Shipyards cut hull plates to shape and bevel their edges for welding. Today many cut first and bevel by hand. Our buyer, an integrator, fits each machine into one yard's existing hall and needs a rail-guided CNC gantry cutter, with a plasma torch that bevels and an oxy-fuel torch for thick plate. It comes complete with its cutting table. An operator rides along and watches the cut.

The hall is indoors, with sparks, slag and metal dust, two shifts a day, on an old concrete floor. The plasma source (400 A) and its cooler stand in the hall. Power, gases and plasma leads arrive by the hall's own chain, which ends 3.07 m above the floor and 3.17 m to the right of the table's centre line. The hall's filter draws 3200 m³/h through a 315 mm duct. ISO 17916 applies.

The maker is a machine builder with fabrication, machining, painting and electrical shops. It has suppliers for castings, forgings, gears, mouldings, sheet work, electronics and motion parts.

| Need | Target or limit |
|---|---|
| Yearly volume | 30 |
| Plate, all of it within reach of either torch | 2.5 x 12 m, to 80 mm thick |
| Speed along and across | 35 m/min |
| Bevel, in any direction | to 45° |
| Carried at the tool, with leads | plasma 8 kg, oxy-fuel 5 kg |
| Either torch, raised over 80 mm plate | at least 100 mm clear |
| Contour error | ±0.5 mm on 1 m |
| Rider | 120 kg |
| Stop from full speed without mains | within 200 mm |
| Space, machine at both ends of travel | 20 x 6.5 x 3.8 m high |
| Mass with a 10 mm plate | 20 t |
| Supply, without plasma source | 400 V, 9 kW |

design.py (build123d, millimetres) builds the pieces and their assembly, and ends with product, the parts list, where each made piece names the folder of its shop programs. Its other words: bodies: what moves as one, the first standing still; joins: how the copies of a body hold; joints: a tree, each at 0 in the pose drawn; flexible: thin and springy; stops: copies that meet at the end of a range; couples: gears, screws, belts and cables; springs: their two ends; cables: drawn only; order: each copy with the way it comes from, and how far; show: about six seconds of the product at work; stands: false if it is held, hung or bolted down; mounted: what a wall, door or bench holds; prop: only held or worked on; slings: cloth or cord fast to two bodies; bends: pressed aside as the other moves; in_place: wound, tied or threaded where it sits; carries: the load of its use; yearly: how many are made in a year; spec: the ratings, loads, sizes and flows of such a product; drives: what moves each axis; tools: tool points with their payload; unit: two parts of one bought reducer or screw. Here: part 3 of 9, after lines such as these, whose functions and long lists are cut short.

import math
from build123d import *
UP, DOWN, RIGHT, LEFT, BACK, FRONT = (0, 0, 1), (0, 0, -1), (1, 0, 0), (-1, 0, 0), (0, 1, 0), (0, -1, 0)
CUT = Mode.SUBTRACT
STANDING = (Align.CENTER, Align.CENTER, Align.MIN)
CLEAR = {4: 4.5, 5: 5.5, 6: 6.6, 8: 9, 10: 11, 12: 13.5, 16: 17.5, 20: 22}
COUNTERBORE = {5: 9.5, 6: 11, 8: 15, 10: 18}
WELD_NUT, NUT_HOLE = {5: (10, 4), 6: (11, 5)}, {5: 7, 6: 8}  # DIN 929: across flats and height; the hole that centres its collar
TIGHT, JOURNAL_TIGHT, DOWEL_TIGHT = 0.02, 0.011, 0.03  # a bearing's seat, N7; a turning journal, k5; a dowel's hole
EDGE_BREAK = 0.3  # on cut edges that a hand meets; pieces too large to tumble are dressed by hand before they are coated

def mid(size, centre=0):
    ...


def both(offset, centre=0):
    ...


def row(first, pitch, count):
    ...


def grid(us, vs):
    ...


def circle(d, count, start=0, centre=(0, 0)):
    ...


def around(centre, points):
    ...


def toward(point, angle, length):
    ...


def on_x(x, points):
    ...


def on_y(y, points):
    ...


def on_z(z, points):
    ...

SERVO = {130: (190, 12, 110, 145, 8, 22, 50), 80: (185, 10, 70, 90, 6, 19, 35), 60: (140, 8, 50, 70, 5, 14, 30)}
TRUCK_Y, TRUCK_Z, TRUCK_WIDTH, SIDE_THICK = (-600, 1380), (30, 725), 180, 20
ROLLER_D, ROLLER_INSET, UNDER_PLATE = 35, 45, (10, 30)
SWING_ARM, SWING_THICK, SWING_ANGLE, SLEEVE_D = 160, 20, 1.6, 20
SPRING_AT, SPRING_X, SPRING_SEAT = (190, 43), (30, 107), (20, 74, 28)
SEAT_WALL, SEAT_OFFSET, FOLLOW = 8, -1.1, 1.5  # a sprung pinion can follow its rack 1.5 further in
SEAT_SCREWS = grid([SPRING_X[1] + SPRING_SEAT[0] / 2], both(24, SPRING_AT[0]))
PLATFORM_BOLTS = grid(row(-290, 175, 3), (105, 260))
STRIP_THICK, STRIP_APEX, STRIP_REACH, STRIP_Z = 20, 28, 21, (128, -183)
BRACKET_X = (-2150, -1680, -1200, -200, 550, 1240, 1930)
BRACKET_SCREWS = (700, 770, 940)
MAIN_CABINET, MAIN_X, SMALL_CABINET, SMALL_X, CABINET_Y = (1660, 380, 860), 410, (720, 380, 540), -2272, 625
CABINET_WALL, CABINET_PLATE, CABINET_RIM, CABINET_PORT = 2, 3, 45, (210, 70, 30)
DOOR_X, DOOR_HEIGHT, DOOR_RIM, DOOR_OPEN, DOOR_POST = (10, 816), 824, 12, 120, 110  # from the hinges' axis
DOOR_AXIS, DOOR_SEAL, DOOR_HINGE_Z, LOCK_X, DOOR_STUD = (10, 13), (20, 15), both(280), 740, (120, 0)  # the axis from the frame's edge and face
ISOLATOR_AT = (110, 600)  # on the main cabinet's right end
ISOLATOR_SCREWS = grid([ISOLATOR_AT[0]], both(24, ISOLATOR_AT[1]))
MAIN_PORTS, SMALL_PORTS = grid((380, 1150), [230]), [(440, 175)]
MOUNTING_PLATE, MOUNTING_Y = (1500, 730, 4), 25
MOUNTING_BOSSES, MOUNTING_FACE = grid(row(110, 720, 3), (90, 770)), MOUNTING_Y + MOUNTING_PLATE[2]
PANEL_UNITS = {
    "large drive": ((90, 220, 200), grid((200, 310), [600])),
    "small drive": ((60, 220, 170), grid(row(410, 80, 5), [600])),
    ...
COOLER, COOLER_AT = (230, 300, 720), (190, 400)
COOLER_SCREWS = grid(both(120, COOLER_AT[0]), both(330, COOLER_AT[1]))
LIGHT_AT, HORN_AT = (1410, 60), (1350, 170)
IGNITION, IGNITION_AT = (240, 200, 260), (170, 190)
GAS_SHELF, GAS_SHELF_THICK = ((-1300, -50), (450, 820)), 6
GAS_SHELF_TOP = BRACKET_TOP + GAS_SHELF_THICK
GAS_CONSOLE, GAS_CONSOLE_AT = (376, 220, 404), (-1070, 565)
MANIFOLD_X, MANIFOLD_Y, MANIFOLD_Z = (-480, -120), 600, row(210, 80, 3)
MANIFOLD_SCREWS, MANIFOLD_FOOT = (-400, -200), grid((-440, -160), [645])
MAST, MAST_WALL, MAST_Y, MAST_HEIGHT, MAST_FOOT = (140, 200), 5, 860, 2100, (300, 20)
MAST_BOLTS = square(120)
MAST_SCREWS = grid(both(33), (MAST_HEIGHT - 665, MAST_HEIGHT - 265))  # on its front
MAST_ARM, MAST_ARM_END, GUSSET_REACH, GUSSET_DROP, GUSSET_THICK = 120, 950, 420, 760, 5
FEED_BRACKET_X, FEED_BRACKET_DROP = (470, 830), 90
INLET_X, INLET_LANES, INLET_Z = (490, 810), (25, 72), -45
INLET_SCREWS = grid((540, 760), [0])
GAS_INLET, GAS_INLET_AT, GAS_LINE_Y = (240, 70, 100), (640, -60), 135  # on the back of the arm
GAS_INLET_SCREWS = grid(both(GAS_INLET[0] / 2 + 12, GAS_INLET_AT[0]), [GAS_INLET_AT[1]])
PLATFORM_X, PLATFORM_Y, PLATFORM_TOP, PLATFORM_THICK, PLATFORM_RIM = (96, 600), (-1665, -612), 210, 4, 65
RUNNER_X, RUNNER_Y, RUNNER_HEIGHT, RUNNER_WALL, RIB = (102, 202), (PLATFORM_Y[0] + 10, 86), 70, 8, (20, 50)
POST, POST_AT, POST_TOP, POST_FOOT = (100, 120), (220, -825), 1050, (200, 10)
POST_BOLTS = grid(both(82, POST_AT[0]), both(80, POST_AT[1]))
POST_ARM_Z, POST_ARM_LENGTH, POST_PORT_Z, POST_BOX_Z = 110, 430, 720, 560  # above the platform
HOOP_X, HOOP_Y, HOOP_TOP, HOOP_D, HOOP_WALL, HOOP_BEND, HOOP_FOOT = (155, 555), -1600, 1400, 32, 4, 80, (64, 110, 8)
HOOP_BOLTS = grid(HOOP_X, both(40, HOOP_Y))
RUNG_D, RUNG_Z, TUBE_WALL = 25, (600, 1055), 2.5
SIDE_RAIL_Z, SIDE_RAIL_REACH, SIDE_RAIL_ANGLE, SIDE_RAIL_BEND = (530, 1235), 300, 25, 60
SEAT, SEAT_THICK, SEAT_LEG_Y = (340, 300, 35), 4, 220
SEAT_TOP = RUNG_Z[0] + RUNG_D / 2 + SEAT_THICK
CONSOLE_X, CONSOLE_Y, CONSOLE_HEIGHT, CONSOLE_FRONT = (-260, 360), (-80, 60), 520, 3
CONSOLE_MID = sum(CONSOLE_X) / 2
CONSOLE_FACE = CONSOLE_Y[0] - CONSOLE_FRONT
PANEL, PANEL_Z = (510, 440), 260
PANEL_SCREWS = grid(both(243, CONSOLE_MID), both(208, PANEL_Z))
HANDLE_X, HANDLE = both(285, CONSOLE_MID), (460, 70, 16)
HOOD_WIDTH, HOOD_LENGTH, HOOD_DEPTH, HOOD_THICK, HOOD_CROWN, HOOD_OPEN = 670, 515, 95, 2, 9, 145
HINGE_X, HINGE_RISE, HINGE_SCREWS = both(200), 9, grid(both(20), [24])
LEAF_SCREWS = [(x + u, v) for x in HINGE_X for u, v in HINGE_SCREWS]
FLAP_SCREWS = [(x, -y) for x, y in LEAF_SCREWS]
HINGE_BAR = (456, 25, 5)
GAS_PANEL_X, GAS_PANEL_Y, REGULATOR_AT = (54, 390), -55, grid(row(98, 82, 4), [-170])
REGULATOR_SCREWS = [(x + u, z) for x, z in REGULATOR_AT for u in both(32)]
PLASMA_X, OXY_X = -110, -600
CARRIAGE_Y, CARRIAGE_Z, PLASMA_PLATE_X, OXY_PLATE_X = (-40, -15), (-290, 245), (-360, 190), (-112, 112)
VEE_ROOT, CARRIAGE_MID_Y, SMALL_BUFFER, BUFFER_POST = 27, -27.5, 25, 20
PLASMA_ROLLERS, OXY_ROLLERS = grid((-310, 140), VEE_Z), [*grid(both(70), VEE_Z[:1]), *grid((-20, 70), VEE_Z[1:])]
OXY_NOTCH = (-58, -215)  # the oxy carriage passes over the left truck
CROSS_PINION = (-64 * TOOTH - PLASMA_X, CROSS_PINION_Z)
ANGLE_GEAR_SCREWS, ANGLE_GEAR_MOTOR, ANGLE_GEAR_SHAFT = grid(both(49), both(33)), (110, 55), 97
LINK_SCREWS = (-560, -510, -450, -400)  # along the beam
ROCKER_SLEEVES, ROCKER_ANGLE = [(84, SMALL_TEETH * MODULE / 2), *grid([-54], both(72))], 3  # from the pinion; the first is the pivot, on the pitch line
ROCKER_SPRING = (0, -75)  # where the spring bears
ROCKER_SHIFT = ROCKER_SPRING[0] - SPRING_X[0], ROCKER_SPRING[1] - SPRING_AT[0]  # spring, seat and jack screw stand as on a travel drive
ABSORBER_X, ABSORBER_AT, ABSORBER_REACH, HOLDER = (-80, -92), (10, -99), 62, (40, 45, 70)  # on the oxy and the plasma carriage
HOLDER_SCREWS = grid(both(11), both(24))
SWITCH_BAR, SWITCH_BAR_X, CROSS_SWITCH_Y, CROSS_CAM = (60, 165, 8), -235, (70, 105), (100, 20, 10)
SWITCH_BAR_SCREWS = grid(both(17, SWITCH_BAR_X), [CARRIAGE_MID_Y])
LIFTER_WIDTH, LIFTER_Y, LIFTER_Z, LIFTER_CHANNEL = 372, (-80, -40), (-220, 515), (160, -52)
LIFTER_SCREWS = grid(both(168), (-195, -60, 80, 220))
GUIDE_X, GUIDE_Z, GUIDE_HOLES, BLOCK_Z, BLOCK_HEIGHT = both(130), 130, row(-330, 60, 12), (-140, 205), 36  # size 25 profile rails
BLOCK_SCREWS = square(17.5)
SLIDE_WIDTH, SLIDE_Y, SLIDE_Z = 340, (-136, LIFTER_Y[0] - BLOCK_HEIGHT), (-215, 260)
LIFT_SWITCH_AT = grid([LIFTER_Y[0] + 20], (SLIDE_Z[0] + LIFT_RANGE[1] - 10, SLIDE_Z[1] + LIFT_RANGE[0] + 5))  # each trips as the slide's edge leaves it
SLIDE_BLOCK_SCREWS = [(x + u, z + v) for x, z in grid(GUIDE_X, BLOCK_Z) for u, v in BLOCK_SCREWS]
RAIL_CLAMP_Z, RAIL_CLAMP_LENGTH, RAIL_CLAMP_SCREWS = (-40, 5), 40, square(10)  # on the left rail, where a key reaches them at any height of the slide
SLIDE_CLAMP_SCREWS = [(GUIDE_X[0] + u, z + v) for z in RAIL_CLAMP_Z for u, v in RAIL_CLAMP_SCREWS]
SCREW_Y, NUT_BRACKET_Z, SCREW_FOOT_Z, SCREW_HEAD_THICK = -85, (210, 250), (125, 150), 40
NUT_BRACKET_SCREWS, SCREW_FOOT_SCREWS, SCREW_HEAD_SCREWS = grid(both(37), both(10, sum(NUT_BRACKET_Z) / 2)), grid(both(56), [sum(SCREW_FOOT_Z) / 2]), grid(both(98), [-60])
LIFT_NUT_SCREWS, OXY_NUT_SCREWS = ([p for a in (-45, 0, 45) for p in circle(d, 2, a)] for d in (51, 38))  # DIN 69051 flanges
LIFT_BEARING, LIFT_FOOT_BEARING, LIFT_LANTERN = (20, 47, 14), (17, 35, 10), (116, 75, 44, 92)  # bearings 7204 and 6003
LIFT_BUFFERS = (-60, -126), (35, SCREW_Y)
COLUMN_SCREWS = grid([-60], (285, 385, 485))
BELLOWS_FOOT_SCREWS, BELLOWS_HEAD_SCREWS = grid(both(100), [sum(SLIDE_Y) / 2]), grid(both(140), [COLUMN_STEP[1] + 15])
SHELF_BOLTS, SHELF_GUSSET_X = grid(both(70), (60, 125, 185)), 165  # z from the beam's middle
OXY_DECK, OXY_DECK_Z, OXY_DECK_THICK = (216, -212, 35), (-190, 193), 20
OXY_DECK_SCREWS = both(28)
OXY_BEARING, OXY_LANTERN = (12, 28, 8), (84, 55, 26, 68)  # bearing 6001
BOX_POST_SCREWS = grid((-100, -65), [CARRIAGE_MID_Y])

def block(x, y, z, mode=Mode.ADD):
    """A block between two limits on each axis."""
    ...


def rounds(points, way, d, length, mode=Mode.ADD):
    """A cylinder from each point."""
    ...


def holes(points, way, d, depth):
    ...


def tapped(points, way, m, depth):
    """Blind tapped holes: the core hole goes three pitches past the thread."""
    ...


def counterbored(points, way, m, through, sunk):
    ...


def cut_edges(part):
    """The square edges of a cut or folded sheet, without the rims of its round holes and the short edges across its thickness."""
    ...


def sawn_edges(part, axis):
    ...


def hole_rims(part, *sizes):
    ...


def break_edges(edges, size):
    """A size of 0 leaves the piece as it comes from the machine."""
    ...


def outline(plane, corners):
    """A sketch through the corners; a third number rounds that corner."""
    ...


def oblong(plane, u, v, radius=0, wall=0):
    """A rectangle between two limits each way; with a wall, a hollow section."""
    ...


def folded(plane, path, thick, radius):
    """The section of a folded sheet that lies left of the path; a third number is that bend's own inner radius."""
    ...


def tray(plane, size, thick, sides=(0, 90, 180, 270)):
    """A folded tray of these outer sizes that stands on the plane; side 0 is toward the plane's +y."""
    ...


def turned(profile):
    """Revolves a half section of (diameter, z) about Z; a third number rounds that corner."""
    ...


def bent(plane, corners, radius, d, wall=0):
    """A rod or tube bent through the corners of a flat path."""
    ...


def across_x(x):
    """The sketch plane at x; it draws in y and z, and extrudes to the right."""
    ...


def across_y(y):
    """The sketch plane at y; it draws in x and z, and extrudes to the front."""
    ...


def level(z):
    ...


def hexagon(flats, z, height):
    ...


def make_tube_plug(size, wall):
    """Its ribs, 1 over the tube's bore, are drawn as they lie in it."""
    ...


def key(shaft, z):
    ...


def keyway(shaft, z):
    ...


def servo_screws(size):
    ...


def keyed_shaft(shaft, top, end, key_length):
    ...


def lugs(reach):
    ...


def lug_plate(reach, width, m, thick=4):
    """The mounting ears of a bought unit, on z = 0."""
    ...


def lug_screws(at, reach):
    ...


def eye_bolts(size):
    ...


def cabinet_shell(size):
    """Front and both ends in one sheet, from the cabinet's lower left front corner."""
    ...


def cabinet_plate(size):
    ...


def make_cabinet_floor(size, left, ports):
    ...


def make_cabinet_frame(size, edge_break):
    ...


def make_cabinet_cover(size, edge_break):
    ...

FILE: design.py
def make_main_shell(edge_break=EDGE_BREAK):
    with BuildPart() as p:
        cabinet_shell(MAIN_CABINET)
        holes(on_x(0, COOLER_SCREWS), RIGHT, CLEAR[8], CABINET_WALL)
        holes(on_x(MAIN_CABINET[0], ISOLATOR_SCREWS), LEFT, CLEAR[4], CABINET_WALL)
        holes(on_x(MAIN_CABINET[0], [ISOLATOR_AT]), LEFT, 14, CABINET_WALL)
        for z in both(190, COOLER_AT[1]):  # the cooler's air ways
            extrude(oblong(Plane.YZ, mid(200, COOLER_AT[0]), mid(180, z), 10), CABINET_WALL, mode=CUT)
        break_edges(cut_edges(p.part), edge_break)
    return p.part


def make_main_floor():
    return make_cabinet_floor(MAIN_CABINET, MAIN_X, MAIN_PORTS)


ROOF_SCREWS = lug_screws(LIGHT_AT, 35) + lug_screws(HORN_AT, 92)


def make_main_roof(edge_break=EDGE_BREAK):
    with BuildPart() as p:
        cabinet_plate(MAIN_CABINET)
        holes(on_z(0, eye_bolts(MAIN_CABINET)), UP, CLEAR[10], CABINET_PLATE)
        holes(on_z(0, ROOF_SCREWS), UP, CLEAR[5], CABINET_PLATE)
        holes(on_z(0, [LIGHT_AT, HORN_AT]), UP, 14, CABINET_PLATE)
        break_edges(cut_edges(p.part), edge_break)
    return p.part


def make_main_frame(edge_break=EDGE_BREAK):
    return make_cabinet_frame(MAIN_CABINET, edge_break)


def make_main_door(edge_break=EDGE_BREAK):
    """From its hinges' axis; y = 0 is its outer face."""
    with BuildPart() as p:
        tray(Plane((sum(DOOR_X) / 2, 0, 0), RIGHT, FRONT), (DOOR_X[1] - DOOR_X[0], DOOR_HEIGHT, DOOR_RIM), CABINET_WALL)
        holes([(LOCK_X, 0, 0)], FRONT, 14, CABINET_WALL)
        break_edges(p.edges().group_by(Axis.Y)[0], edge_break)
    return p.part


def make_main_seal():
    """Foam strip, stuck on a door's inside after painting. It is drawn at its free size; the frame squeezes it to 11."""
    (width, thick), edge = DOOR_SEAL, CABINET_RIM - DOOR_SEAL[0] - 1
    far = (MAIN_CABINET[0] - DOOR_POST) / 2 + width + 1
    with BuildPart() as p:
        extrude(oblong(across_y(-0.5), (edge - DOOR_AXIS[0], far - DOOR_AXIS[0]), mid(MAIN_CABINET[2] - 2 * edge), 0, width), thick)
    return p.part


def make_door_hinge():
    """The frame's half, with the pin; the door meets its slanted face when open."""
    face, stop = -DOOR_AXIS[1], toward((0, 0), DOOR_OPEN, 18)
    with BuildPart() as p:
        extrude(outline(Plane.XY, [(0, 0), stop, (-DOOR_AXIS[0], stop[1] - 4), (-DOOR_AXIS[0], face), (0, face)]), 30, both=True)
        rounds([(0, 0, -30)], UP, 14, 60)
        holes([(0, 0, -15)], UP, 14.2, 30)
        rounds([(0, 0, -15)], UP, 8, 30)
    return p.part


def make_door_knuckle():
    with BuildPart() as p:
        rounds([(0, 0, -14.95)], UP, 14, 29.9)
        block((4.5, DOOR_X[0]), (1 - DOOR_RIM, 0), mid(29.9))
        holes([(0, 0, -15)], UP, 8.06, 30)
    return p.part


LOCK_END = -DOOR_AXIS[1] - CABINET_PLATE


def make_lock_case():
    """It lies on the door's inside."""
    with BuildPart() as p:
        rounds([(0, -CABINET_WALL, 0)], FRONT, 28, -LOCK_END - CABINET_WALL - 0.1)
        holes([(0, 0, 0)], FRONT, 12.06, -LOCK_END)
        holes([(0, -5.95, 0)], FRONT, 18.1, 4.1)
    return p.part


def make_lock_cam():
    """A square key turns it; its tongue goes behind the post, and draws the door in by its ramps."""
    with BuildPart() as p:
        rounds([(0, 0, 0)], FRONT, 12, -LOCK_END)
        rounds([(0, -6, 0)], FRONT, 18, 4)
        extrude(oblong(across_y(LOCK_END), (-9, 36), mid(18), 5), 4)
        for side in (-1, 1):
            extrude(outline(across_x(16), [(LOCK_END, 2 * side), (LOCK_END, 9 * side), (LOCK_END - 3, 9 * side)]), 20, mode=CUT)
        block(mid(7), (-5, 0), mid(7), CUT)
    return p.part


def make_small_shell(edge_break=EDGE_BREAK):
    with BuildPart() as p:
        cabinet_shell(SMALL_CABINET)
        break_edges(cut_edges(p.part), edge_break)
    return p.part


IGNITION_SCREWS = lug_screws(IGNITION_AT, IGNITION[0] / 2 + 12)


def make_small_floor():
    with BuildPart() as p:
        add(make_cabinet_floor(SMALL_CABINET, SMALL_X, SMALL_PORTS))
        holes(on_z(0, IGNITION_SCREWS), UP, NUT_HOLE[6], CABINET_PLATE)
    return p.part


def make_small_roof(edge_break=EDGE_BREAK):
    with BuildPart() as p:
        cabinet_plate(SMALL_CABINET)
        holes(on_z(0, eye_bolts(SMALL_CABINET)), UP, CLEAR[10], CABINET_PLATE)
        break_edges(cut_edges(p.part), edge_break)
    return p.part


def make_small_frame(edge_break=EDGE_BREAK):
    return make_cabinet_frame(SMALL_CABINET, edge_break)


def make_small_cover(edge_break=EDGE_BREAK):
    return make_cabinet_cover(SMALL_CABINET, edge_break)


def make_mounting_boss():
    with BuildPart() as p:
        rounds([(0, 0, 0)], BACK, 25, MOUNTING_Y - CABINET_WALL)
        holes([(0, 0, 0)], BACK, 8, MOUNTING_Y)
    return p.part


def unit_screws(*kinds):
    return [(x, z + v) for kind in kinds for x, z in PANEL_UNITS[kind][1] for v in both(PANEL_UNITS[kind][0][1] / 2 + 10)]


def make_mounting_plate():
    with BuildPart() as p:
        extrude(oblong(Plane.XZ, mid(MOUNTING_PLATE[0], MAIN_CABINET[0] / 2), mid(MOUNTING_PLATE[1], MAIN_CABINET[2] / 2), 5), -MOUNTING_PLATE[2])
        holes(on_y(0, MOUNTING_BOSSES), BACK, CLEAR[8], MOUNTING_PLATE[2])
        holes(on_y(0, unit_screws(*PANEL_UNITS)), BACK, 4, MOUNTING_PLATE[2])
    return p.part


def make_panel_unit(kind):
    """A switchgear unit with its back on y = 0: ears, case, and rows of terminals."""
    width, height, depth = PANEL_UNITS[kind][0]
    ways = max(2, int(width / 25))
    with BuildPart() as p:
        block(mid(30), (0, 4), mid(height + 36))
        block(mid(width), (0, depth - 15), mid(height))
        with Locations(*on_y(depth - 7.5, grid(row(-(ways - 1) * 11, 22, ways), both(height / 2 - 14)))):
            Box(18, 15, 22)
        holes(on_y(0, grid([0], both(height / 2 + 10))), BACK, CLEAR[4], 4)
    return p.part


def make_cooler():
    """x = 0 lies on the cabinet's left end."""
    depth, width, height = COOLER
    with BuildPart() as p:
        extrude(outline(level(-height / 2), [(0, -width / 2), (0, width / 2), (-depth, width / 2, 40), (-depth, -width / 2, 40)]), height)
        with Locations(*on_x(-depth, grid([0], row(-320, 28, 11) + row(110, 28, 8)))):
            Box(24, width - 90, 12, mode=CUT)
        extrude(oblong(across_x(-depth / 2), mid(width + 2), mid(height + 2), 0, 3), 2, mode=CUT)  # the seam of its front cover
        holes(on_x(0, [(y - COOLER_AT[0], z - COOLER_AT[1]) for y, z in COOLER_SCREWS]), LEFT, 8, 16)
    return p.part


def make_stack_light():
    tiers = [(d, z) for foot in (350, 425, 500) for d, z in ((66, foot), (66, foot + 6), (70, foot + 6), (70, foot + 75))]
    with BuildPart() as p:
        lug_plate(35, 50, 5)
        turned([(0, 0), (46, 0), (46, 20), (24, 30), (24, 250), (70, 255), (70, 350), *tiers, (0, 575)])
    return p.part


def make_horn():
    with BuildPart() as p:
        lug_plate(92, 40, 5)
        extrude(oblong(Plane.XY, mid(150), mid(100), 15), 120)
        rounds([(0, -50, 60)], FRONT, 90, 8)
    return p.part


def make_console_case(size):
    """A bought plasma console: a sheet case with a lid seam and two ears."""
    width, depth, height = size
    with BuildPart() as p:
        lug_plate(width / 2 + 12, depth - 40, 6)
        extrude(oblong(Plane.XY, mid(width), mid(depth), 5), height)
        extrude(oblong(level(height - 22), mid(width + 2), mid(depth + 2), 6, 3), 2, mode=CUT)
    return p.part


GAS_CONSOLE_SCREWS = lug_screws(GAS_CONSOLE_AT, GAS_CONSOLE[0] / 2 + 12)
GAS_SHELF_SCREWS = grid(BRACKET_X[2:4], BRACKET_SCREWS[:2])


def make_gas_shelf(edge_break=EDGE_BREAK):
    with BuildPart() as p:
        extrude(oblong(Plane.XY, *GAS_SHELF, 10), GAS_SHELF_THICK)
        holes(on_z(0, GAS_SHELF_SCREWS), UP, CLEAR[8], GAS_SHELF_THICK)
        holes(on_z(0, GAS_CONSOLE_SCREWS + MANIFOLD_FOOT), UP, 6, GAS_SHELF_THICK)
        break_edges(cut_edges(p.part), edge_break)
    return p.part


def make_manifold_stand(edge_break=EDGE_BREAK):
    foot = GAS_SHELF_TOP
    with BuildPart() as p:
        extrude(folded(across_x(MANIFOLD_X[0]), [(MANIFOLD_Y, MANIFOLD_Z[-1] + 15), (MANIFOLD_Y, foot), (MANIFOLD_Y + 70, foot)], 4, 4), MANIFOLD_X[1] - MANIFOLD_X[0])
        extrude(oblong(across_y(MANIFOLD_Y), (MANIFOLD_SCREWS[0] + 25, MANIFOLD_SCREWS[1] - 25), (30, 360), 15), -4, mode=CUT)
        holes(on_z(foot, MANIFOLD_FOOT), UP, CLEAR[6], 4)
        holes(on_y(MANIFOLD_Y, grid(MANIFOLD_SCREWS, MANIFOLD_Z)), BACK, CLEAR[6], 4)
        break_edges(cut_edges(p.part), edge_break)
    return p.part


def make_valve_train():
    """Brass line with filter, dome-loaded regulator, shut-off valve and flashback arrestor; y = 0 lies on the stand."""
    axis = -50
    with BuildPart() as p:
        for x, d, length in ((-580, 14, 520), (-545, 28, 40), (-470, 36, 100), (-330, 42, 130), (-150, 30, 50)):
            rounds([(x, axis, 0)], RIGHT, d, length)
        rounds([(-420, axis, 0), (-265, axis, 0)], UP, 26, 36)
        rounds([(-265, axis, 0)], FRONT, 38, 45)
        rounds(on_y(0, grid(MANIFOLD_SCREWS, [0])), FRONT, 20, -axis)
        holes(on_y(0, grid(MANIFOLD_SCREWS, [0])), FRONT, 6, 14)
    return p.part


# ---------------------------------------------------------------- mast


def make_mast_foot(edge_break=EDGE_BREAK):
    with BuildPart() as p:
        extrude(oblong(Plane.XY, mid(MAST_FOOT[0]), mid(MAST_FOOT[0]), 15), MAST_FOOT[1])
        holes(on_z(0, MAST_BOLTS), UP, CLEAR[16], MAST_FOOT[1])
        break_edges(cut_edges(p.part), edge_break)
    return p.part


MAST_TOP = MAST_HEIGHT - GUSSET_THICK
MAST_PORTS = (MAST_HEIGHT - 480, MAST_HEIGHT - 540), (90, 150)  # cables go in at the top and out at the foot

MAST_INLETS, MAST_OUTLETS = on_x(MAST[0] / 2, grid(both(35), MAST_PORTS[0])), on_y(MAST[1] / 2, grid(both(30), MAST_PORTS[1]))


def make_mast(edge_break=EDGE_BREAK):
    with BuildPart() as p:
        extrude(oblong(level(MAST_FOOT[1]), mid(MAST[0]), mid(MAST[1]), 2 * MAST_WALL, MAST_WALL), MAST_TOP - MAST_FOOT[1])
        holes(MAST_INLETS, LEFT, 50, MAST_WALL)
        holes(on_y(-MAST[1] / 2, MAST_SCREWS), BACK, 8, MAST_WALL)
        holes(MAST_OUTLETS, FRONT, 50, MAST_WALL)
        break_edges(sawn_edges(p.part, Axis.Z), edge_break)
    return p.part


def make_mast_cap(edge_break=EDGE_BREAK):
    with BuildPart() as p:
        block((-MAST[0] / 2, GUSSET_REACH), mid(MAST[1]), (0, GUSSET_THICK))
        break_edges(cut_edges(p.part), edge_break)
    return p.part


def make_mast_gusset(edge_break=EDGE_BREAK):
    """z = 0 is the mast's top; its lower edge is one sweeping arc."""
    root, drop = MAST[0] / 2, GUSSET_THICK - MAST_ARM - 20
    with BuildPart() as p:
        with BuildSketch(Plane.XZ):
            with BuildLine():
                Polyline((root + 8, -GUSSET_DROP), (root - 25, -GUSSET_DROP), (root - 25, 0), (GUSSET_REACH, 0), (GUSSET_REACH, drop))
                RadiusArc((GUSSET_REACH, drop), (root + 8, -GUSSET_DROP), -740)
            make_face()
        extrude(amount=GUSSET_THICK / 2, both=True)
        break_edges(cut_edges(p.part), edge_break)
    return p.part


def make_mast_arm(edge_break=EDGE_BREAK):
    with BuildPart() as p:
        extrude(oblong(across_x(MAST[0] / 2), mid(MAST[1]), (-MAST_ARM, 0), 8, 4), MAST_ARM_END - MAST[0] / 2)
        holes(on_y(MAST[1] / 2, GAS_INLET_SCREWS), FRONT, 6, 4)
        break_edges(sawn_edges(p.part, Axis.X), edge_break)
    return p.part


def make_arm_cap():
    with BuildPart() as p:
        extrude(oblong(Plane.YZ, mid(MAST[1]), (-MAST_ARM, 0), 8), GUSSET_THICK)
    return p.part


def make_feed_bracket(edge_break=EDGE_BREAK):
    """Takes the end of the hall's supply chain; z = 0 lies under the arm."""
    left, right = FEED_BRACKET_X
    with BuildPart() as p:
        extrude(folded(across_y(120), [(left, 0), (left, -FEED_BRACKET_DROP), (right, -FEED_BRACKET_DROP), (right, 0)], 4, 4), 240)
        extrude(oblong(across_x(left), mid(190), mid(44, INLET_Z), 10), right - left, mode=CUT)
        holes(on_z(-FEED_BRACKET_DROP, INLET_SCREWS), UP, CLEAR[6], 4)
        break_edges(cut_edges(p.part), edge_break)
    return p.part


def make_supply_inlet():
    """Plugs for the hall's electric lines, which come from the right; z = 0 lies under the arm."""
    floor = 4 - FEED_BRACKET_DROP
    with BuildPart() as p:
        block((INLET_X[0] + 25, INLET_X[1] - 25), mid(200), (floor, -15))
        rounds(on_x(INLET_X[0], grid([y for lane in INLET_LANES for y in both(lane)], [INLET_Z])), RIGHT, 40, INLET_X[1] - INLET_X[0])
        holes(on_z(floor, INLET_SCREWS), UP, 6, 15)
    return p.part


def make_gas_inlet():
    """Each gas has a coupling, a ball valve and a solenoid valve, in the open air; z = 0 lies on the arm."""
    length, depth, height = GAS_INLET
    with BuildPart() as p:
        lug_plate(length / 2 + 12, 40, 6)
        extrude(oblong(Plane.XY, mid(length), mid(height), 6), depth)
        rounds(on_x(-length / 2 - 25, grid(both(33), [GAS_LINE_Y - MAST[1] / 2])), RIGHT, 32, length + 50)
    return p.part


def make_hose_clamp():
    """Twin clamp on its weld plate; y = 0 lies on the mast."""
    reach = GAS_LINE_Y - MAST[1] / 2
    with BuildPart() as p:
        block(mid(96), (0, reach + 22), mid(30))
        holes(on_z(-15, grid(both(25), [reach])), UP, 26, 30)
    return p.part


# ---------------------------------------------------------------- platform and console

PLATFORM_UNDER = PLATFORM_TOP - PLATFORM_THICK
RUNNER_SECTION = RUNNER_X, (PLATFORM_UNDER - RUNNER_HEIGHT, PLATFORM_UNDER), 2 * RUNNER_WALL


def make_platform_flange(edge_break=EDGE_BREAK):
    with BuildPart() as p:
        extrude(oblong(across_x(TRUCK_WIDTH / 2), (-330, 100), (75, 290), 10), RUNNER_X[0] - TRUCK_WIDTH / 2)
        holes(on_x(TRUCK_WIDTH / 2, PLATFORM_BOLTS), RIGHT, CLEAR[16], 20)
        break_edges(cut_edges(p.part), edge_break)
    return p.part


def make_runner():
    with BuildPart() as p:
        extrude(oblong(across_y(RUNNER_Y[1]), *RUNNER_SECTION, RUNNER_WALL), RUNNER_Y[1] - RUNNER_Y[0])
        holes(on_z(PLATFORM_UNDER, HOOP_BOLTS[:2] + POST_BOLTS[:2]), DOWN, 8, RUNNER_WALL)
    return p.part


def make_runner_cap():
    with BuildPart() as p:
        extrude(oblong(across_y(RUNNER_Y[1]), *RUNNER_SECTION), -4)
    return p.part


def make_platform_rib():
    """Flat bar on edge, tapped for the outer bolts of the post or the hoop."""
    with BuildPart() as p:
        block((RUNNER_X[1], PLATFORM_X[1] - 10), mid(RIB[0]), (-RIB[1], 0))
        tapped([(x, 0, 0) for x, _ in (POST_BOLTS[-1], HOOP_BOLTS[-1])], DOWN, 8, 14)
    return p.part


def make_platform(edge_break=EDGE_BREAK):
    with BuildPart() as p:
        tray(Plane((sum(PLATFORM_X) / 2, sum(PLATFORM_Y) / 2, 0), RIGHT, DOWN), (PLATFORM_X[1] - PLATFORM_X[0], PLATFORM_Y[1] - PLATFORM_Y[0], PLATFORM_RIM), PLATFORM_THICK, (0, 90, 270))
        holes(on_z(0, POST_BOLTS + HOOP_BOLTS), DOWN, CLEAR[8], PLATFORM_THICK)
        break_edges(cut_edges(p.part), edge_break)
    return p.part


def make_post_foot():
    with BuildPart() as p:
        extrude(oblong(Plane.XY, mid(POST_FOOT[0]), mid(POST_FOOT[0] + 40), 8), POST_FOOT[1])
        holes(on_z(0, [(x - POST_AT[0], y - POST_AT[1]) for x, y in POST_BOLTS]), UP, CLEAR[8], POST_FOOT[1])
    return p.part


POST_BOX_SCREWS = grid([0], both(52, POST_BOX_Z))


def make_console_post():
    with BuildPart() as p:
        extrude(oblong(level(POST_FOOT[1]), mid(POST[0]), mid(POST[1]), 8, 4), POST_TOP - PLATFORM_TOP - POST_FOOT[1])
        holes([(-POST[0] / 2, 0, 60)], RIGHT, 45, 4)
        holes([(0, POST[1] / 2, POST_ARM_Z)], FRONT, 50, 4)
        holes([(POST[0] / 2, 15, POST_PORT_Z)], LEFT, 50, 4)
        holes([(0, -POST[1] / 2, POST_BOX_Z)], BACK, 22, 4)
        holes(on_y(-POST[1] / 2, POST_BOX_SCREWS), BACK, 4, 4)
    return p.part


def make_post_box():
    """z = 0 lies on the post's front, and its x is upright."""
    with BuildPart() as p:
        lug_plate(52, 24, 4)
        extrude(oblong(Plane.XY, mid(84), mid(96), 5), 85)
        holes([(0, 48, 45)], FRONT, 40, 12)
    return p.part


def make_post_arm():
    """The cable duct from the truck to the post."""
    with BuildPart() as p:
        extrude(oblong(Plane.XZ, mid(POST[0]), mid(POST[0]), 8, 4), -POST_ARM_LENGTH)
    return p.part


def make_duct_plug():
    with BuildPart() as p:
        add(make_tube_plug(POST[0], 4))
        holes([(0, 0, 4)], DOWN, 45, 4)
    return p.part


def make_post_gusset():
    with BuildPart() as p:
        extrude(outline(Plane.YZ, [(0, 0), (-55, 0), (-55, 8), (-10, 45), (0, 45)]), 3, both=True)
    return p.part


def make_gas_panel(edge_break=EDGE_BREAK):
    """It hangs under the console, beside the post."""
    with BuildPart() as p:
        extrude(folded(across_x(GAS_PANEL_X[0]), [(-20, 0), (GAS_PANEL_Y, 0), (GAS_PANEL_Y, -250)], 3, 3), GAS_PANEL_X[1] - GAS_PANEL_X[0])
        holes(on_y(GAS_PANEL_Y, REGULATOR_SCREWS), BACK, NUT_HOLE[5], 3)
        holes(on_y(GAS_PANEL_Y, REGULATOR_AT), BACK, 30, 3)  # for the regulators' rear ports
        break_edges(cut_edges(p.part) + hole_rims(p.part, 30), edge_break)
    return p.part


def make_regulator():
    """Pressure regulator with its gauge above it, on z = 0."""
    with BuildPart() as p:
        lug_plate(32, 24, 5)
        turned([(0, 0), (46, 0), (46, 50), (34, 55), (34, 65), (48, 65), (48, 92), (42, 97), (0, 97)])
        rounds([(0, 0, 25)], BACK, 14, 70)
        rounds([(0, 85, 10)], UP, 60, 34)
        holes([(0, 85, 44)], DOWN, 52, 2)
    return p.part


def make_console_housing(edge_break=EDGE_BREAK):
    with BuildPart() as p:
        tray(Plane((CONSOLE_MID, CONSOLE_Y[1], CONSOLE_HEIGHT / 2), RIGHT, FRONT), (CONSOLE_X[1] - CONSOLE_X[0], CONSOLE_HEIGHT, CONSOLE_Y[1] - CONSOLE_Y[0]), 2)
        holes([(0, 0, 0)], UP, 60, 2)
        holes(on_z(CONSOLE_HEIGHT, around((CONSOLE_MID, CONSOLE_FACE), LEAF_SCREWS)), DOWN, CLEAR[5], 2)
        break_edges(cut_edges(p.part), edge_break)
    return p.part


def make_console_front(edge_break=EDGE_BREAK):
    with BuildPart() as p:
        extrude(oblong(across_y(CONSOLE_Y[0]), CONSOLE_X, (0, CONSOLE_HEIGHT), 4), CONSOLE_FRONT)
        extrude(oblong(across_y(CONSOLE_Y[0]), mid(PANEL[0] - 50, CONSOLE_MID), mid(PANEL[1] - 50, PANEL_Z), 8), CONSOLE_FRONT, mode=CUT)
        holes(on_y(CONSOLE_Y[0], PANEL_SCREWS), FRONT, NUT_HOLE[5], CONSOLE_FRONT)
        break_edges(cut_edges(p.part), edge_break)
    return p.part


SCREEN, SCREEN_AT = (345, 255), (-25, 55)


def make_control_panel():
    """The CNC with its keys, joystick and emergency stop; z = 0 lies on the console."""
    with BuildPart() as p:
        extrude(oblong(Plane.XY, mid(PANEL[0]), mid(PANEL[1]), 8), 8)
        block(mid(PANEL[0] - 56), mid(PANEL[1] - 56), (-85, 0))
        block(mid(SCREEN[0] + 4, SCREEN_AT[0]), mid(SCREEN[1] + 4, SCREEN_AT[1]), (4, 8), CUT)
        for y in (-95, -145):
            block((-210, 150), mid(8, y), (8, 10))
        rounds(on_z(8, grid((-170, -120, 40, 90), (-120, -175)) + [(200, 85), (200, -45)]), UP, 26, 12)
        rounds([(200, 20, 8)], UP, 14, 50)
        rounds([(200, 160, 8)], UP, 24, 18)
        rounds([(200, 160, 26)], UP, 44, 14)
        holes(on_z(0, [(x - CONSOLE_MID, z - PANEL_Z) for x, z in PANEL_SCREWS]), UP, CLEAR[5], 8)
    return p.part


def make_touch_screen():
    with BuildPart() as p:
        Box(*SCREEN, 3, align=STANDING)
    return p.part


HANDLE_PATH = [(0, -HANDLE[0] / 2), (-HANDLE[1], -HANDLE[0] / 2), (-HANDLE[1], HANDLE[0] / 2), (0, HANDLE[0] / 2)]


def make_handle():
    with BuildPart() as p:
        bent(Plane.YZ, HANDLE_PATH, 2 * HANDLE[2], HANDLE[2])
    return p.part


def hood_path(inset=0):
    """The hood's outer face as it hangs shut, from the hinge's axis."""
    top, front = -HINGE_RISE - inset, -HOOD_DEPTH + inset
    bottom = -HINGE_RISE - HOOD_LENGTH + inset
    crown = (front - (top - bottom) / 2 * math.tan(math.radians(HOOD_CROWN)), (top + bottom) / 2, 1400)
    return [(-4, top), (front, top), crown, (front, bottom), (0, bottom)]


HOOD_GRIP = grid(both(80), [-50])


def make_hood(edge_break=EDGE_BREAK):
    with BuildPart() as p:
        extrude(folded(Plane.YZ, hood_path(), HOOD_THICK, 3), HOOD_WIDTH / 2 - HOOD_THICK, both=True)
        holes(on_z(-HINGE_RISE, FLAP_SCREWS), DOWN, CLEAR[5], HOOD_THICK)
        holes(on_z(-HINGE_RISE - HOOD_LENGTH, HOOD_GRIP), UP, CLEAR[5], HOOD_THICK)
        break_edges(cut_edges(p.part), edge_break)
    return p.part


def make_hood_side(edge_break=EDGE_BREAK):
    top, upper, crown, lower, bottom = hood_path()
    with BuildPart() as p:
        extrude(outline(Plane.YZ, [top, (*upper, 5), (*crown[:2], crown[2] + HOOD_THICK), (*lower, 5), (top[0], bottom[1])]), HOOD_THICK / 2, both=True)
        break_edges(cut_edges(p.part), edge_break)
    return p.part


def make_hood_grip():
    with BuildPart() as p:
        bent(Plane.XZ, [(-80, 0), (-80, -42), (80, -42), (80, 0)], 14, 10)
        holes(on_z(0, lugs(80)), DOWN, 5, 12)
    return p.part


def make_hinge_bar():
    """It spreads both hinges' torque over the sheet, and hangs from z = 0."""
    length, width, thick = HINGE_BAR
    with BuildPart() as p:
        block(mid(length), mid(width), (-thick, 0))
        holes(on_z(0, [(x, 0) for x, _ in LEAF_SCREWS]), DOWN, CLEAR[5], thick)
    return p.part


def make_hinge_leaf():
    """The fixed half of a torque hinge, with the pin and the stop for the open hood."""
    lean = 180 - HOOD_OPEN
    with BuildPart() as p:
        block(mid(60), (8, 36), (-HINGE_RISE, -5))
        for x in (-30, 12):
            rounds([(x, 0, 0)], RIGHT, 14, 18)
            extrude(outline(across_x(x), [(0, -6), (4, -HINGE_RISE), (12, -HINGE_RISE), (12, -5), (5, 0)]), 18)
        rounds([(-12, 0, 0)], RIGHT, 8, 24)
        extrude(outline(Plane.YZ, [(12, -5), (32, -5), *[toward(toward((0, 0), lean, s), lean + 90, 5) for s in (30, 16)]]), 6, both=True)
        holes(on_z(-HINGE_RISE, HINGE_SCREWS), UP, CLEAR[5], 4)
    return p.part


def make_hinge_flap():
    with BuildPart() as p:
        block(mid(60), (-36, -13), (-HINGE_RISE, -5))
        rounds([(-11.95, 0, 0)], RIGHT, 14, 23.9)
        extrude(outline(Plane.YZ, [(0, -6), (-4, -HINGE_RISE), (-14, -HINGE_RISE), (-14, -5), (-5, 0)]), 11.95, both=True)
        holes([(-12, 0, 0)], RIGHT, 8.04, 24)
        holes(on_z(-HINGE_RISE, [(u, -v) for u, v in HINGE_SCREWS]), UP, CLEAR[5], 4)
    return p.part


HOOP_PATH = [(HOOP_X[0], PLATFORM_TOP + HOOP_FOOT[2]), *grid(HOOP_X, [HOOP_TOP]), (HOOP_X[1], PLATFORM_TOP + HOOP_FOOT[2])]


def make_hoop():
    with BuildPart() as p:
        bent(Plane.XZ, HOOP_PATH, HOOP_BEND, HOOP_D, HOOP_WALL)
    return p.part


def make_hoop_sleeve():
    bore = HOOP_D + 0.2
    with BuildPart() as p:
        turned([(bore, 0), (50, 0), (38, 90), (bore, 90)])
    return p.part


def make_hoop_foot():
    with BuildPart() as p:
        extrude(oblong(Plane.XY, mid(HOOP_FOOT[0]), mid(HOOP_FOOT[1]), 8), HOOP_FOOT[2])
        holes(on_z(0, [(0, y - HOOP_Y) for _, y in HOOP_BOLTS[:2]]), UP, CLEAR[8], HOOP_FOOT[2])
    return p.part


def make_rung():
    """Both ends are notched to the hoop's legs."""
    span = HOOP_X[1] - HOOP_X[0]
    with BuildPart() as p:
        rounds([(11 - span / 2, 0, 0)], RIGHT, RUNG_D, span - 22)
        holes([(-span / 2, 0, 0)], RIGHT, RUNG_D - 2 * TUBE_WALL, span)
        holes(on_z(-RUNG_D, lugs(span / 2)), UP, HOOP_D, 2 * RUNG_D)
    return p.part


def side_rail_path():
    (low, high), rise = SIDE_RAIL_Z, SIDE_RAIL_REACH * math.tan(math.radians(SIDE_RAIL_ANGLE))
    return [toward((0, low), SIDE_RAIL_ANGLE, 7), (SIDE_RAIL_REACH, low + rise), (SIDE_RAIL_REACH, high - rise), toward((0, high), -SIDE_RAIL_ANGLE, 7)]


def make_side_rail():
    with BuildPart() as p:
        bent(Plane.YZ, side_rail_path(), SIDE_RAIL_BEND, RUNG_D, TUBE_WALL)
        holes([(0, 0, z - 30) for z in SIDE_RAIL_Z], UP, HOOP_D, 60)
    return p.part


def make_seat_pan(edge_break=EDGE_BREAK):
    """Its flange hangs down; z = 0 is its top."""
    with BuildPart() as p:
        tray(Plane((0, SEAT[1] / 2 - 25, 0), RIGHT, DOWN), SEAT, SEAT_THICK, (180,))
        break_edges(cut_edges(p.part), edge_break)
    return p.part


def make_seat_leg():
    with BuildPart() as p:
        rounds([(0, 0, 0)], UP, HOOP_D, SEAT_TOP - SEAT_THICK - PLATFORM_TOP)
        holes([(0, 0, 0)], UP, HOOP_D - 2 * TUBE_WALL, SEAT_TOP)
    return p.part


def make_cushion():
    with BuildPart() as p:
        extrude(oblong(Plane.XY, mid(SEAT[0] - 30), (-5, SEAT[1] - 40), 40), 30)
        fillet(p.edges().group_by(Axis.Z)[-1], 12)
    return p.part


# ---------------------------------------------------------------- carriages


def make_vee_roller():
    """Vee guide wheel on an M16 stud, whose eccentric takes up the play; z = 0 lies on the carriage plate's back, the stud points to +z."""
    middle = CARRIAGE_Y[1] - STRIP_THICK / 2
    with BuildPart() as p:
        turned([(0, middle - 9), (2 * VEE_ROOT + 18, middle - 9), (2 * VEE_ROOT, middle), (2 * VEE_ROOT + 18, middle + 9), (30, middle + 9), (30, 0), (16, 0), (16, 23), (0, 23)])
    return p.part


ROLLER_NUT_Y = CARRIAGE_Y[1] - 12


def carriage_plate(x, rollers):
    extrude(oblong(across_y(CARRIAGE_Y[1]), x, CARRIAGE_Z, 6), CARRIAGE_Y[1] - CARRIAGE_Y[0])
    holes(on_y(CARRIAGE_Y[0], rollers), BACK, 16.03, 25)
    holes(on_y(ROLLER_NUT_Y, rollers), FRONT, 40, 25)


def make_plasma_carriage():
    with BuildPart() as p:
        carriage_plate(PLASMA_PLATE_X, PLASMA_ROLLERS)
        holes(on_y(CARRIAGE_Y[0], LIFTER_SCREWS), BACK, 10, 25)
        holes(on_y(CARRIAGE_Y[0], around(CROSS_PINION, [(0, -FOLLOW)])), BACK, 70, 25)
        holes(on_y(CARRIAGE_Y[0], around(CROSS_PINION, ROCKER_SLEEVES)), BACK, 12, 25)
        holes(on_y(CARRIAGE_Y[0], around(CROSS_PINION, around(ROCKER_SHIFT, SEAT_SCREWS))), BACK, 8, 25)
        holes(on_y(CARRIAGE_Y[0], around((ABSORBER_X[1], ABSORBER_AT[1]), HOLDER_SCREWS)), BACK, 8, 25)
        tapped([(x - PLASMA_X, CARRIAGE_MID_Y, CARRIAGE_Z[1]) for x in LINK_SCREWS[2:]], DOWN, 8, 16)
        tapped(on_z(CARRIAGE_Z[1], SWITCH_BAR_SCREWS), DOWN, 8, 16)
    return p.part


OXY_DECK_HOLES = grid(OXY_DECK_SCREWS, [z + OXY_DECK_THICK / 2 for z in OXY_DECK_Z])


def make_oxy_carriage():
    with BuildPart() as p:
        carriage_plate(OXY_PLATE_X, OXY_ROLLERS)
        extrude(oblong(across_y(CARRIAGE_Y[1]), (OXY_PLATE_X[0] - 20, OXY_NOTCH[0]), (CARRIAGE_Z[0] - 20, OXY_NOTCH[1]), 10), 25, mode=CUT)
        counterbored(on_y(CARRIAGE_Y[1], OXY_DECK_HOLES), FRONT, 8, 25, 9)
        tapped([(x - OXY_X, CARRIAGE_MID_Y, CARRIAGE_Z[1]) for x in LINK_SCREWS[:2]], DOWN, 8, 16)
        tapped(on_z(CARRIAGE_Z[1], BOX_POST_SCREWS), DOWN, 8, 18)
        holes(on_y(CARRIAGE_Y[0], around((ABSORBER_X[0], ABSORBER_AT[1]), HOLDER_SCREWS)), BACK, 8, 25)
    return p.part


def make_link_bar():
    with BuildPart() as p:
        block((LINK_SCREWS[0] - 15, LINK_SCREWS[-1] + 15), mid(25), (0, 12))
        holes(on_z(0, grid(LINK_SCREWS, [0])), UP, CLEAR[8], 12)
    return p.part


def make_absorber_holder():
    """y = 0 lies on the carriage plate's back."""
    length, depth, height = HOLDER
    with BuildPart() as p:
        block(mid(length), (0, depth), mid(height))
        holes([(-length / 2, ABSORBER_AT[0] - CARRIAGE_Y[1], 0)], RIGHT, 25, length)
        counterbored(on_y(depth, HOLDER_SCREWS), FRONT, 8, depth, 9)
    return p.part


def make_shock_absorber():
    """It takes the carriages' 59 J and the drive's push over 25; z = 0 is its holder's middle, with the lock nut behind."""
    nose = ABSORBER_REACH - 33
    with BuildPart() as p:
        turned([(0, nose - 100), (25, nose - 100), (25, nose), (8, nose), (8, nose + 25), (20, nose + 25), (20, ABSORBER_REACH), (0, ABSORBER_REACH)])
        hexagon(32, -HOLDER[0] / 2 - 8, 8)
    return p.part


def make_switch_bar():
    width, length, thick = SWITCH_BAR
    with BuildPart() as p:
        block(mid(width, SWITCH_BAR_X), (CARRIAGE_Y[0], CARRIAGE_Y[0] + length), (0, thick))
        holes(on_z(0, SWITCH_BAR_SCREWS), UP, CLEAR[8], thick)
        holes(on_z(0, grid([SWITCH_BAR_X], CROSS_SWITCH_Y)), UP, 12, thick)
    return p.part


def make_barrel_switch(d, flats, length, reach):
    """Threaded inductive switch. Its lock nut stands on z = 0, and its face lies at -reach."""
    with BuildPart() as p:
        rounds([(0, 0, -reach)], UP, d, length)
        hexagon(flats, 0, 4)
    return p.part


def make_rocker():
    """Carries the cross gearbox, from its pinion. The spring presses the pinion into the rack with 1400 N; the teeth push back with 870 N at the drive's peak."""
    (pivot, *others), (tail, spring) = ROCKER_SLEEVES, ROCKER_SPRING
    inward = math.degrees(FOLLOW / pivot[0])
    with BuildPart() as p:
        extrude(outline(Plane.XY, [(-78, -96, 8), (tail, -96, 5), (tail, -50, 10), (62, -50, 8), (62, 0, 10), (102, 0, 12), (102, 48, 12), (-10, 48, 15), (-30, 96, 10), (-78, 96, 8)]), SWING_THICK)
        holes([(0, 0, 0)], UP, 60, SWING_THICK)
        holes(on_z(0, ANGLE_GEAR_SCREWS), UP, 6, SWING_THICK)
        holes(on_z(0, [pivot]), UP, SLEEVE_D + 0.02, SWING_THICK)
        for sleeve in others:
            near, far = (Vector(*pivot) + (Vector(*sleeve) - Vector(*pivot)).rotate(Axis.Z, a) for a in (inward, -ROCKER_ANGLE))
            with BuildSketch():
                SlotCenterPoint((near + far) / 2, far, SLEEVE_D + 1)
            extrude(amount=SWING_THICK, mode=CUT)
        tapped([(tail, spring, SPRING_AT[1] - UNDER_PLATE[1])], LEFT, 8, 30)
    return p.part


ANGLE_GEAR_INPUT = Plane((0, 0, ANGLE_GEAR_MOTOR[1]), RIGHT, BACK)


def make_angle_gearbox():
    """Right-angle planetary gearbox: the output points to -z, the motor stands toward +y."""
    reach, height = ANGLE_GEAR_MOTOR
    _, _, pilot, _, m, shaft, out = SERVO[80]
    with BuildPart() as p:
        extrude(oblong(Plane.XY, mid(116), mid(86), 5), 10)
        extrude(oblong(across_y(reach), mid(80), mid(80, height), 4), reach + 40)
        block(mid(76), mid(76), (10, 16))
        rounds([(0, 0, 0)], DOWN, 59.97, 35 + SWING_THICK)
        holes(on_z(0, ANGLE_GEAR_SCREWS), UP, CLEAR[6], 10)
        holes([(0, 0, 30)], DOWN, 16.08, 65 + SWING_THICK)
        holes([(0, 0, 27.9)], UP, 57, 20.9)
        holes([(0, reach, height)], FRONT, pilot, 3)
        holes([(0, reach, height)], FRONT, shaft + 8, 6)
        holes([(0, reach - 4.9, height)], FRONT, shaft + 14.1, out + 1.2)
        holes([(0, reach, height)], FRONT, 12.08, reach - 9)
        holes(on_y(reach, [(u, height + v) for u, v in servo_screws(80)]), FRONT, m, 2 * m)
    return p.part


def make_angle_output():
    with BuildPart() as p:
        keyed_shaft(16, 28, ANGLE_GEAR_SHAFT, 32)
        rounds([(0, 0, 28)], UP, 56, 20.7)  # crown wheel
    return p.part


# ---------------------------------------------------------------- plasma lift

GUIDE_SCREWS = grid(GUIDE_X, [GUIDE_Z + z for z in GUIDE_HOLES])
LIFT_SWITCH_SCREWS = [(y, z + v) for y, z in LIFT_SWITCH_AT for v in both(22)]


def make_lifter_body():
    front, back = LIFTER_Y
    with BuildPart() as p:
        block(mid(LIFTER_WIDTH), LIFTER_Y, LIFTER_Z)
        block(mid(LIFTER_CHANNEL[0]), (front, LIFTER_CHANNEL[1]), LIFTER_Z, CUT)
        counterbored(on_y(front, LIFTER_SCREWS), BACK, 10, back - front, 11)
        tapped(on_y(front, GUIDE_SCREWS), BACK, 6, 14)
        holes(on_y(back, SCREW_FOOT_SCREWS), FRONT, 8, back - LIFTER_CHANNEL[1])
        tapped(on_z(LIFTER_Z[1], SCREW_HEAD_SCREWS), DOWN, 8, 18)
        for side in (LEFT, RIGHT):
            tapped(on_x(-side[0] * LIFTER_WIDTH / 2, COLUMN_SCREWS), side, 6, 12)
        tapped(on_x(LIFTER_WIDTH / 2, LIFT_SWITCH_SCREWS), LEFT, 4, 9)
    return p.part


def make_profile_rail():
    """Size 25, along z, with its foot on y = 0."""
    half = [(11.5, 0), (11.5, -9), (8.5, -12), (8.5, -15), (11.5, -18), (11.5, -22)]
    with BuildPart() as p:
        extrude(outline(Plane.XY, half + [(-x, y) for x, y in half[::-1]]), 350, both=True)
        counterbored(on_y(-22, grid([0], GUIDE_HOLES)), BACK, 6, 22, 9)
    return p.part


def rail_groove(length):
    """The room for the rail in a piece that rides on it."""
    half = [(11.55, 0), (11.55, -9.02), (8.55, -12.02), (8.55, -14.98), (11.55, -17.98), (11.55, -22.05)]
    extrude(outline(Plane.XY, half + [(-x, y) for x, y in half[::-1]]), length / 2, both=True, mode=CUT)


def make_guide_block():
    with BuildPart() as p:
        block(mid(48), (-BLOCK_HEIGHT, -5.5), mid(58))
        block(mid(46), (1 - BLOCK_HEIGHT, -5.5), mid(84))
        rail_groove(84)
        holes(on_y(-BLOCK_HEIGHT, BLOCK_SCREWS), BACK, 6, 9)
    return p.part


def make_rail_clamp():
    """Holds the slide while the lift motor and its brake are out; its socket screw points to the left."""
    with BuildPart() as p:
        block(mid(48), (-BLOCK_HEIGHT, -5.5), mid(RAIL_CLAMP_LENGTH))
        rail_groove(RAIL_CLAMP_LENGTH)
        rounds([(-24, -20, 0)], LEFT, 13, 12)
        holes([(-36, -20, 0)], RIGHT, 6, 6)
        holes(on_y(-BLOCK_HEIGHT, RAIL_CLAMP_SCREWS), BACK, 6, 9)
    return p.part


def make_slide_plate():
    front, back = SLIDE_Y
    with BuildPart() as p:
        extrude(oblong(across_y(back), mid(SLIDE_WIDTH), SLIDE_Z, 8), back - front)
        counterbored(on_y(front, SLIDE_BLOCK_SCREWS + SLIDE_CLAMP_SCREWS), BACK, 6, back - front, 7)
        counterbored(on_y(front, NUT_BRACKET_SCREWS), BACK, 8, back - front, 9)
        holes(on_y(front, SHELF_BOLTS), BACK, 10, back - front)
        tapped(on_z(SLIDE_Z[1], BELLOWS_FOOT_SCREWS), DOWN, 5, 10)
    return p.part


def make_nut_bracket():
    """From the screw's axis, standing on z = 0."""
    height, front = NUT_BRACKET_Z[1] - NUT_BRACKET_Z[0], SLIDE_Y[1] - SCREW_Y
    with BuildPart() as p:
        extrude(oblong(Plane.XY, mid(96), (front, 29), 3), height)
        holes([(0, 0, 0)], UP, 40, height)
        tapped(on_z(height, LIFT_NUT_SCREWS), DOWN, 6, 16)
        tapped(on_y(front, [(x, z - NUT_BRACKET_Z[0]) for x, z in NUT_BRACKET_SCREWS]), BACK, 8, 17)
    return p.part


def make_screw_foot():
    height, back, front = SCREW_FOOT_Z[1] - SCREW_FOOT_Z[0], LIFTER_CHANNEL[1] - SCREW_Y, -27
    _, seat, width = LIFT_FOOT_BEARING
    with BuildPart() as p:
        extrude(oblong(Plane.XY, mid(140), (front, back), 3), height)
        holes([(0, 0, 0)], UP, seat - 4, height)
        holes([(0, 0, height)], DOWN, seat - TIGHT, width + 2)
        holes(on_y(front, [(x, z - SCREW_FOOT_Z[0]) for x, z in SCREW_FOOT_SCREWS]), BACK, CLEAR[8], back - front)
        holes(on_y(front, [(x, z - SCREW_FOOT_Z[0]) for x, z in SCREW_FOOT_SCREWS]), BACK, COUNTERBORE[8], 20)
        tapped([(LIFT_BUFFERS[1][0], 0, height)], DOWN, 8, 10)
    return p.part


def lantern_screws(lantern):
    return circle(lantern[3], 4)


def make_screw_head():
    """Holds the pair of angular-contact bearings."""
    _, seat, width = LIFT_BEARING
    with BuildPart() as p:
        extrude(oblong(Plane.XY, mid(230), mid(116), 8), SCREW_HEAD_THICK)
        holes([(0, 0, 0)], UP, seat - 6, SCREW_HEAD_THICK)
        holes([(0, 0, SCREW_HEAD_THICK)], DOWN, seat, 2 * width)
        counterbored(on_z(SCREW_HEAD_THICK, [(x, y - SCREW_Y) for x, y in SCREW_HEAD_SCREWS]), DOWN, 8, SCREW_HEAD_THICK, 10)
        tapped(on_z(SCREW_HEAD_THICK, lantern_screws(LIFT_LANTERN)), DOWN, 6, 14)
        tapped([(LIFT_BUFFERS[0][0], LIFT_BUFFERS[0][1] - SCREW_Y, 0)], UP, 8, 10)
    return p.part


def make_lantern(lantern, size, sunk):
    """Motor adapter: it houses the coupling and holds the bearings' outer rings down."""
    (d, height, bore, _), (_, _, pilot, _, m, _, _) = lantern, SERVO[size]
    with BuildPart() as p:
        turned([(bore, 0), (d - 2, 0), (d, 1), (d, height - 1), (d - 2, height), (pilot + 1, height), (pilot, height - 0.5), (pilot, height - 3), (bore, height - 3)])
        counterbored(on_z(height, lantern_screws(lantern)), DOWN, m, height, sunk)
        tapped(on_z(height, servo_screws(size)), DOWN, m, 2 * m + 2)
    return p.part


def make_lift_lantern():
    return make_lantern(LIFT_LANTERN, 80, 37)

def make_oxy_lantern():
    return make_lantern(OXY_LANTERN, 60, 25)


def make_ball_screw(d, foot, low, shoulder, pair, thread, tail, top):
    """The ball track is left plain; both ends are machined as sold, for one bearing at the foot and a pair under the locknut."""
    end, toe, journal, nut = low - foot[2], foot[0] + JOURNAL_TIGHT, pair[0] + JOURNAL_TIGHT, shoulder + 2 * pair[2]
    with BuildPart() as p:
        turned([(0, end), (toe - 1, end), (toe, end + 0.5), (toe, low), (d, low), (d, shoulder), (journal, shoulder), (journal, nut - 1), (pair[0], nut - 0.5), (pair[0], thread), (tail, thread), (tail, top), (0, top)])
        key(tail, (thread + 2, top - 1))
    return p.part


def make_ball_nut(d, body, length, rim, thick, screws, m, flats):
    """z = 0 is the face of its flange; the body hangs below."""
    with BuildPart() as p:
        rounds([(0, 0, 0)], UP, rim, thick)
        block(mid(rim), mid(flats), (0, thick), Mode.INTERSECT)
        rounds([(0, 0, 0)], DOWN, body - 0.03, length)
        holes([(0, 0, thick)], DOWN, d + 0.08, length + thick)
        holes(on_z(0, screws), UP, CLEAR[m], thick)
    return p.part


def make_locknut(m, d, height):
    with BuildPart() as p:
        rounds([(0, 0, 0)], UP, d, height)
        holes([(0, 0, 0)], UP, m, height)
        with PolarLocations(d / 2, 4):
            Box(3, 4, 2 * height, mode=CUT)
    return p.part


def make_coupling(d, length, lower, lower_depth, upper, upper_depth):
    """Its keyways are DIN 6885, D10: they slide over the h9 keys."""
    with BuildPart() as p:
        turned([(0, lower_depth), (lower, lower_depth), (lower, 0), (d, 0), (d, 0.3 * length), (d - 4, 0.3 * length), (d - 4, 0.7 * length), (d, 0.7 * length), (d, length), (upper, length), (upper, length - upper_depth), (0, length - upper_depth)])
        keyway(lower, (0, lower_depth))
        keyway(upper, (length - upper_depth, length))
    return p.part
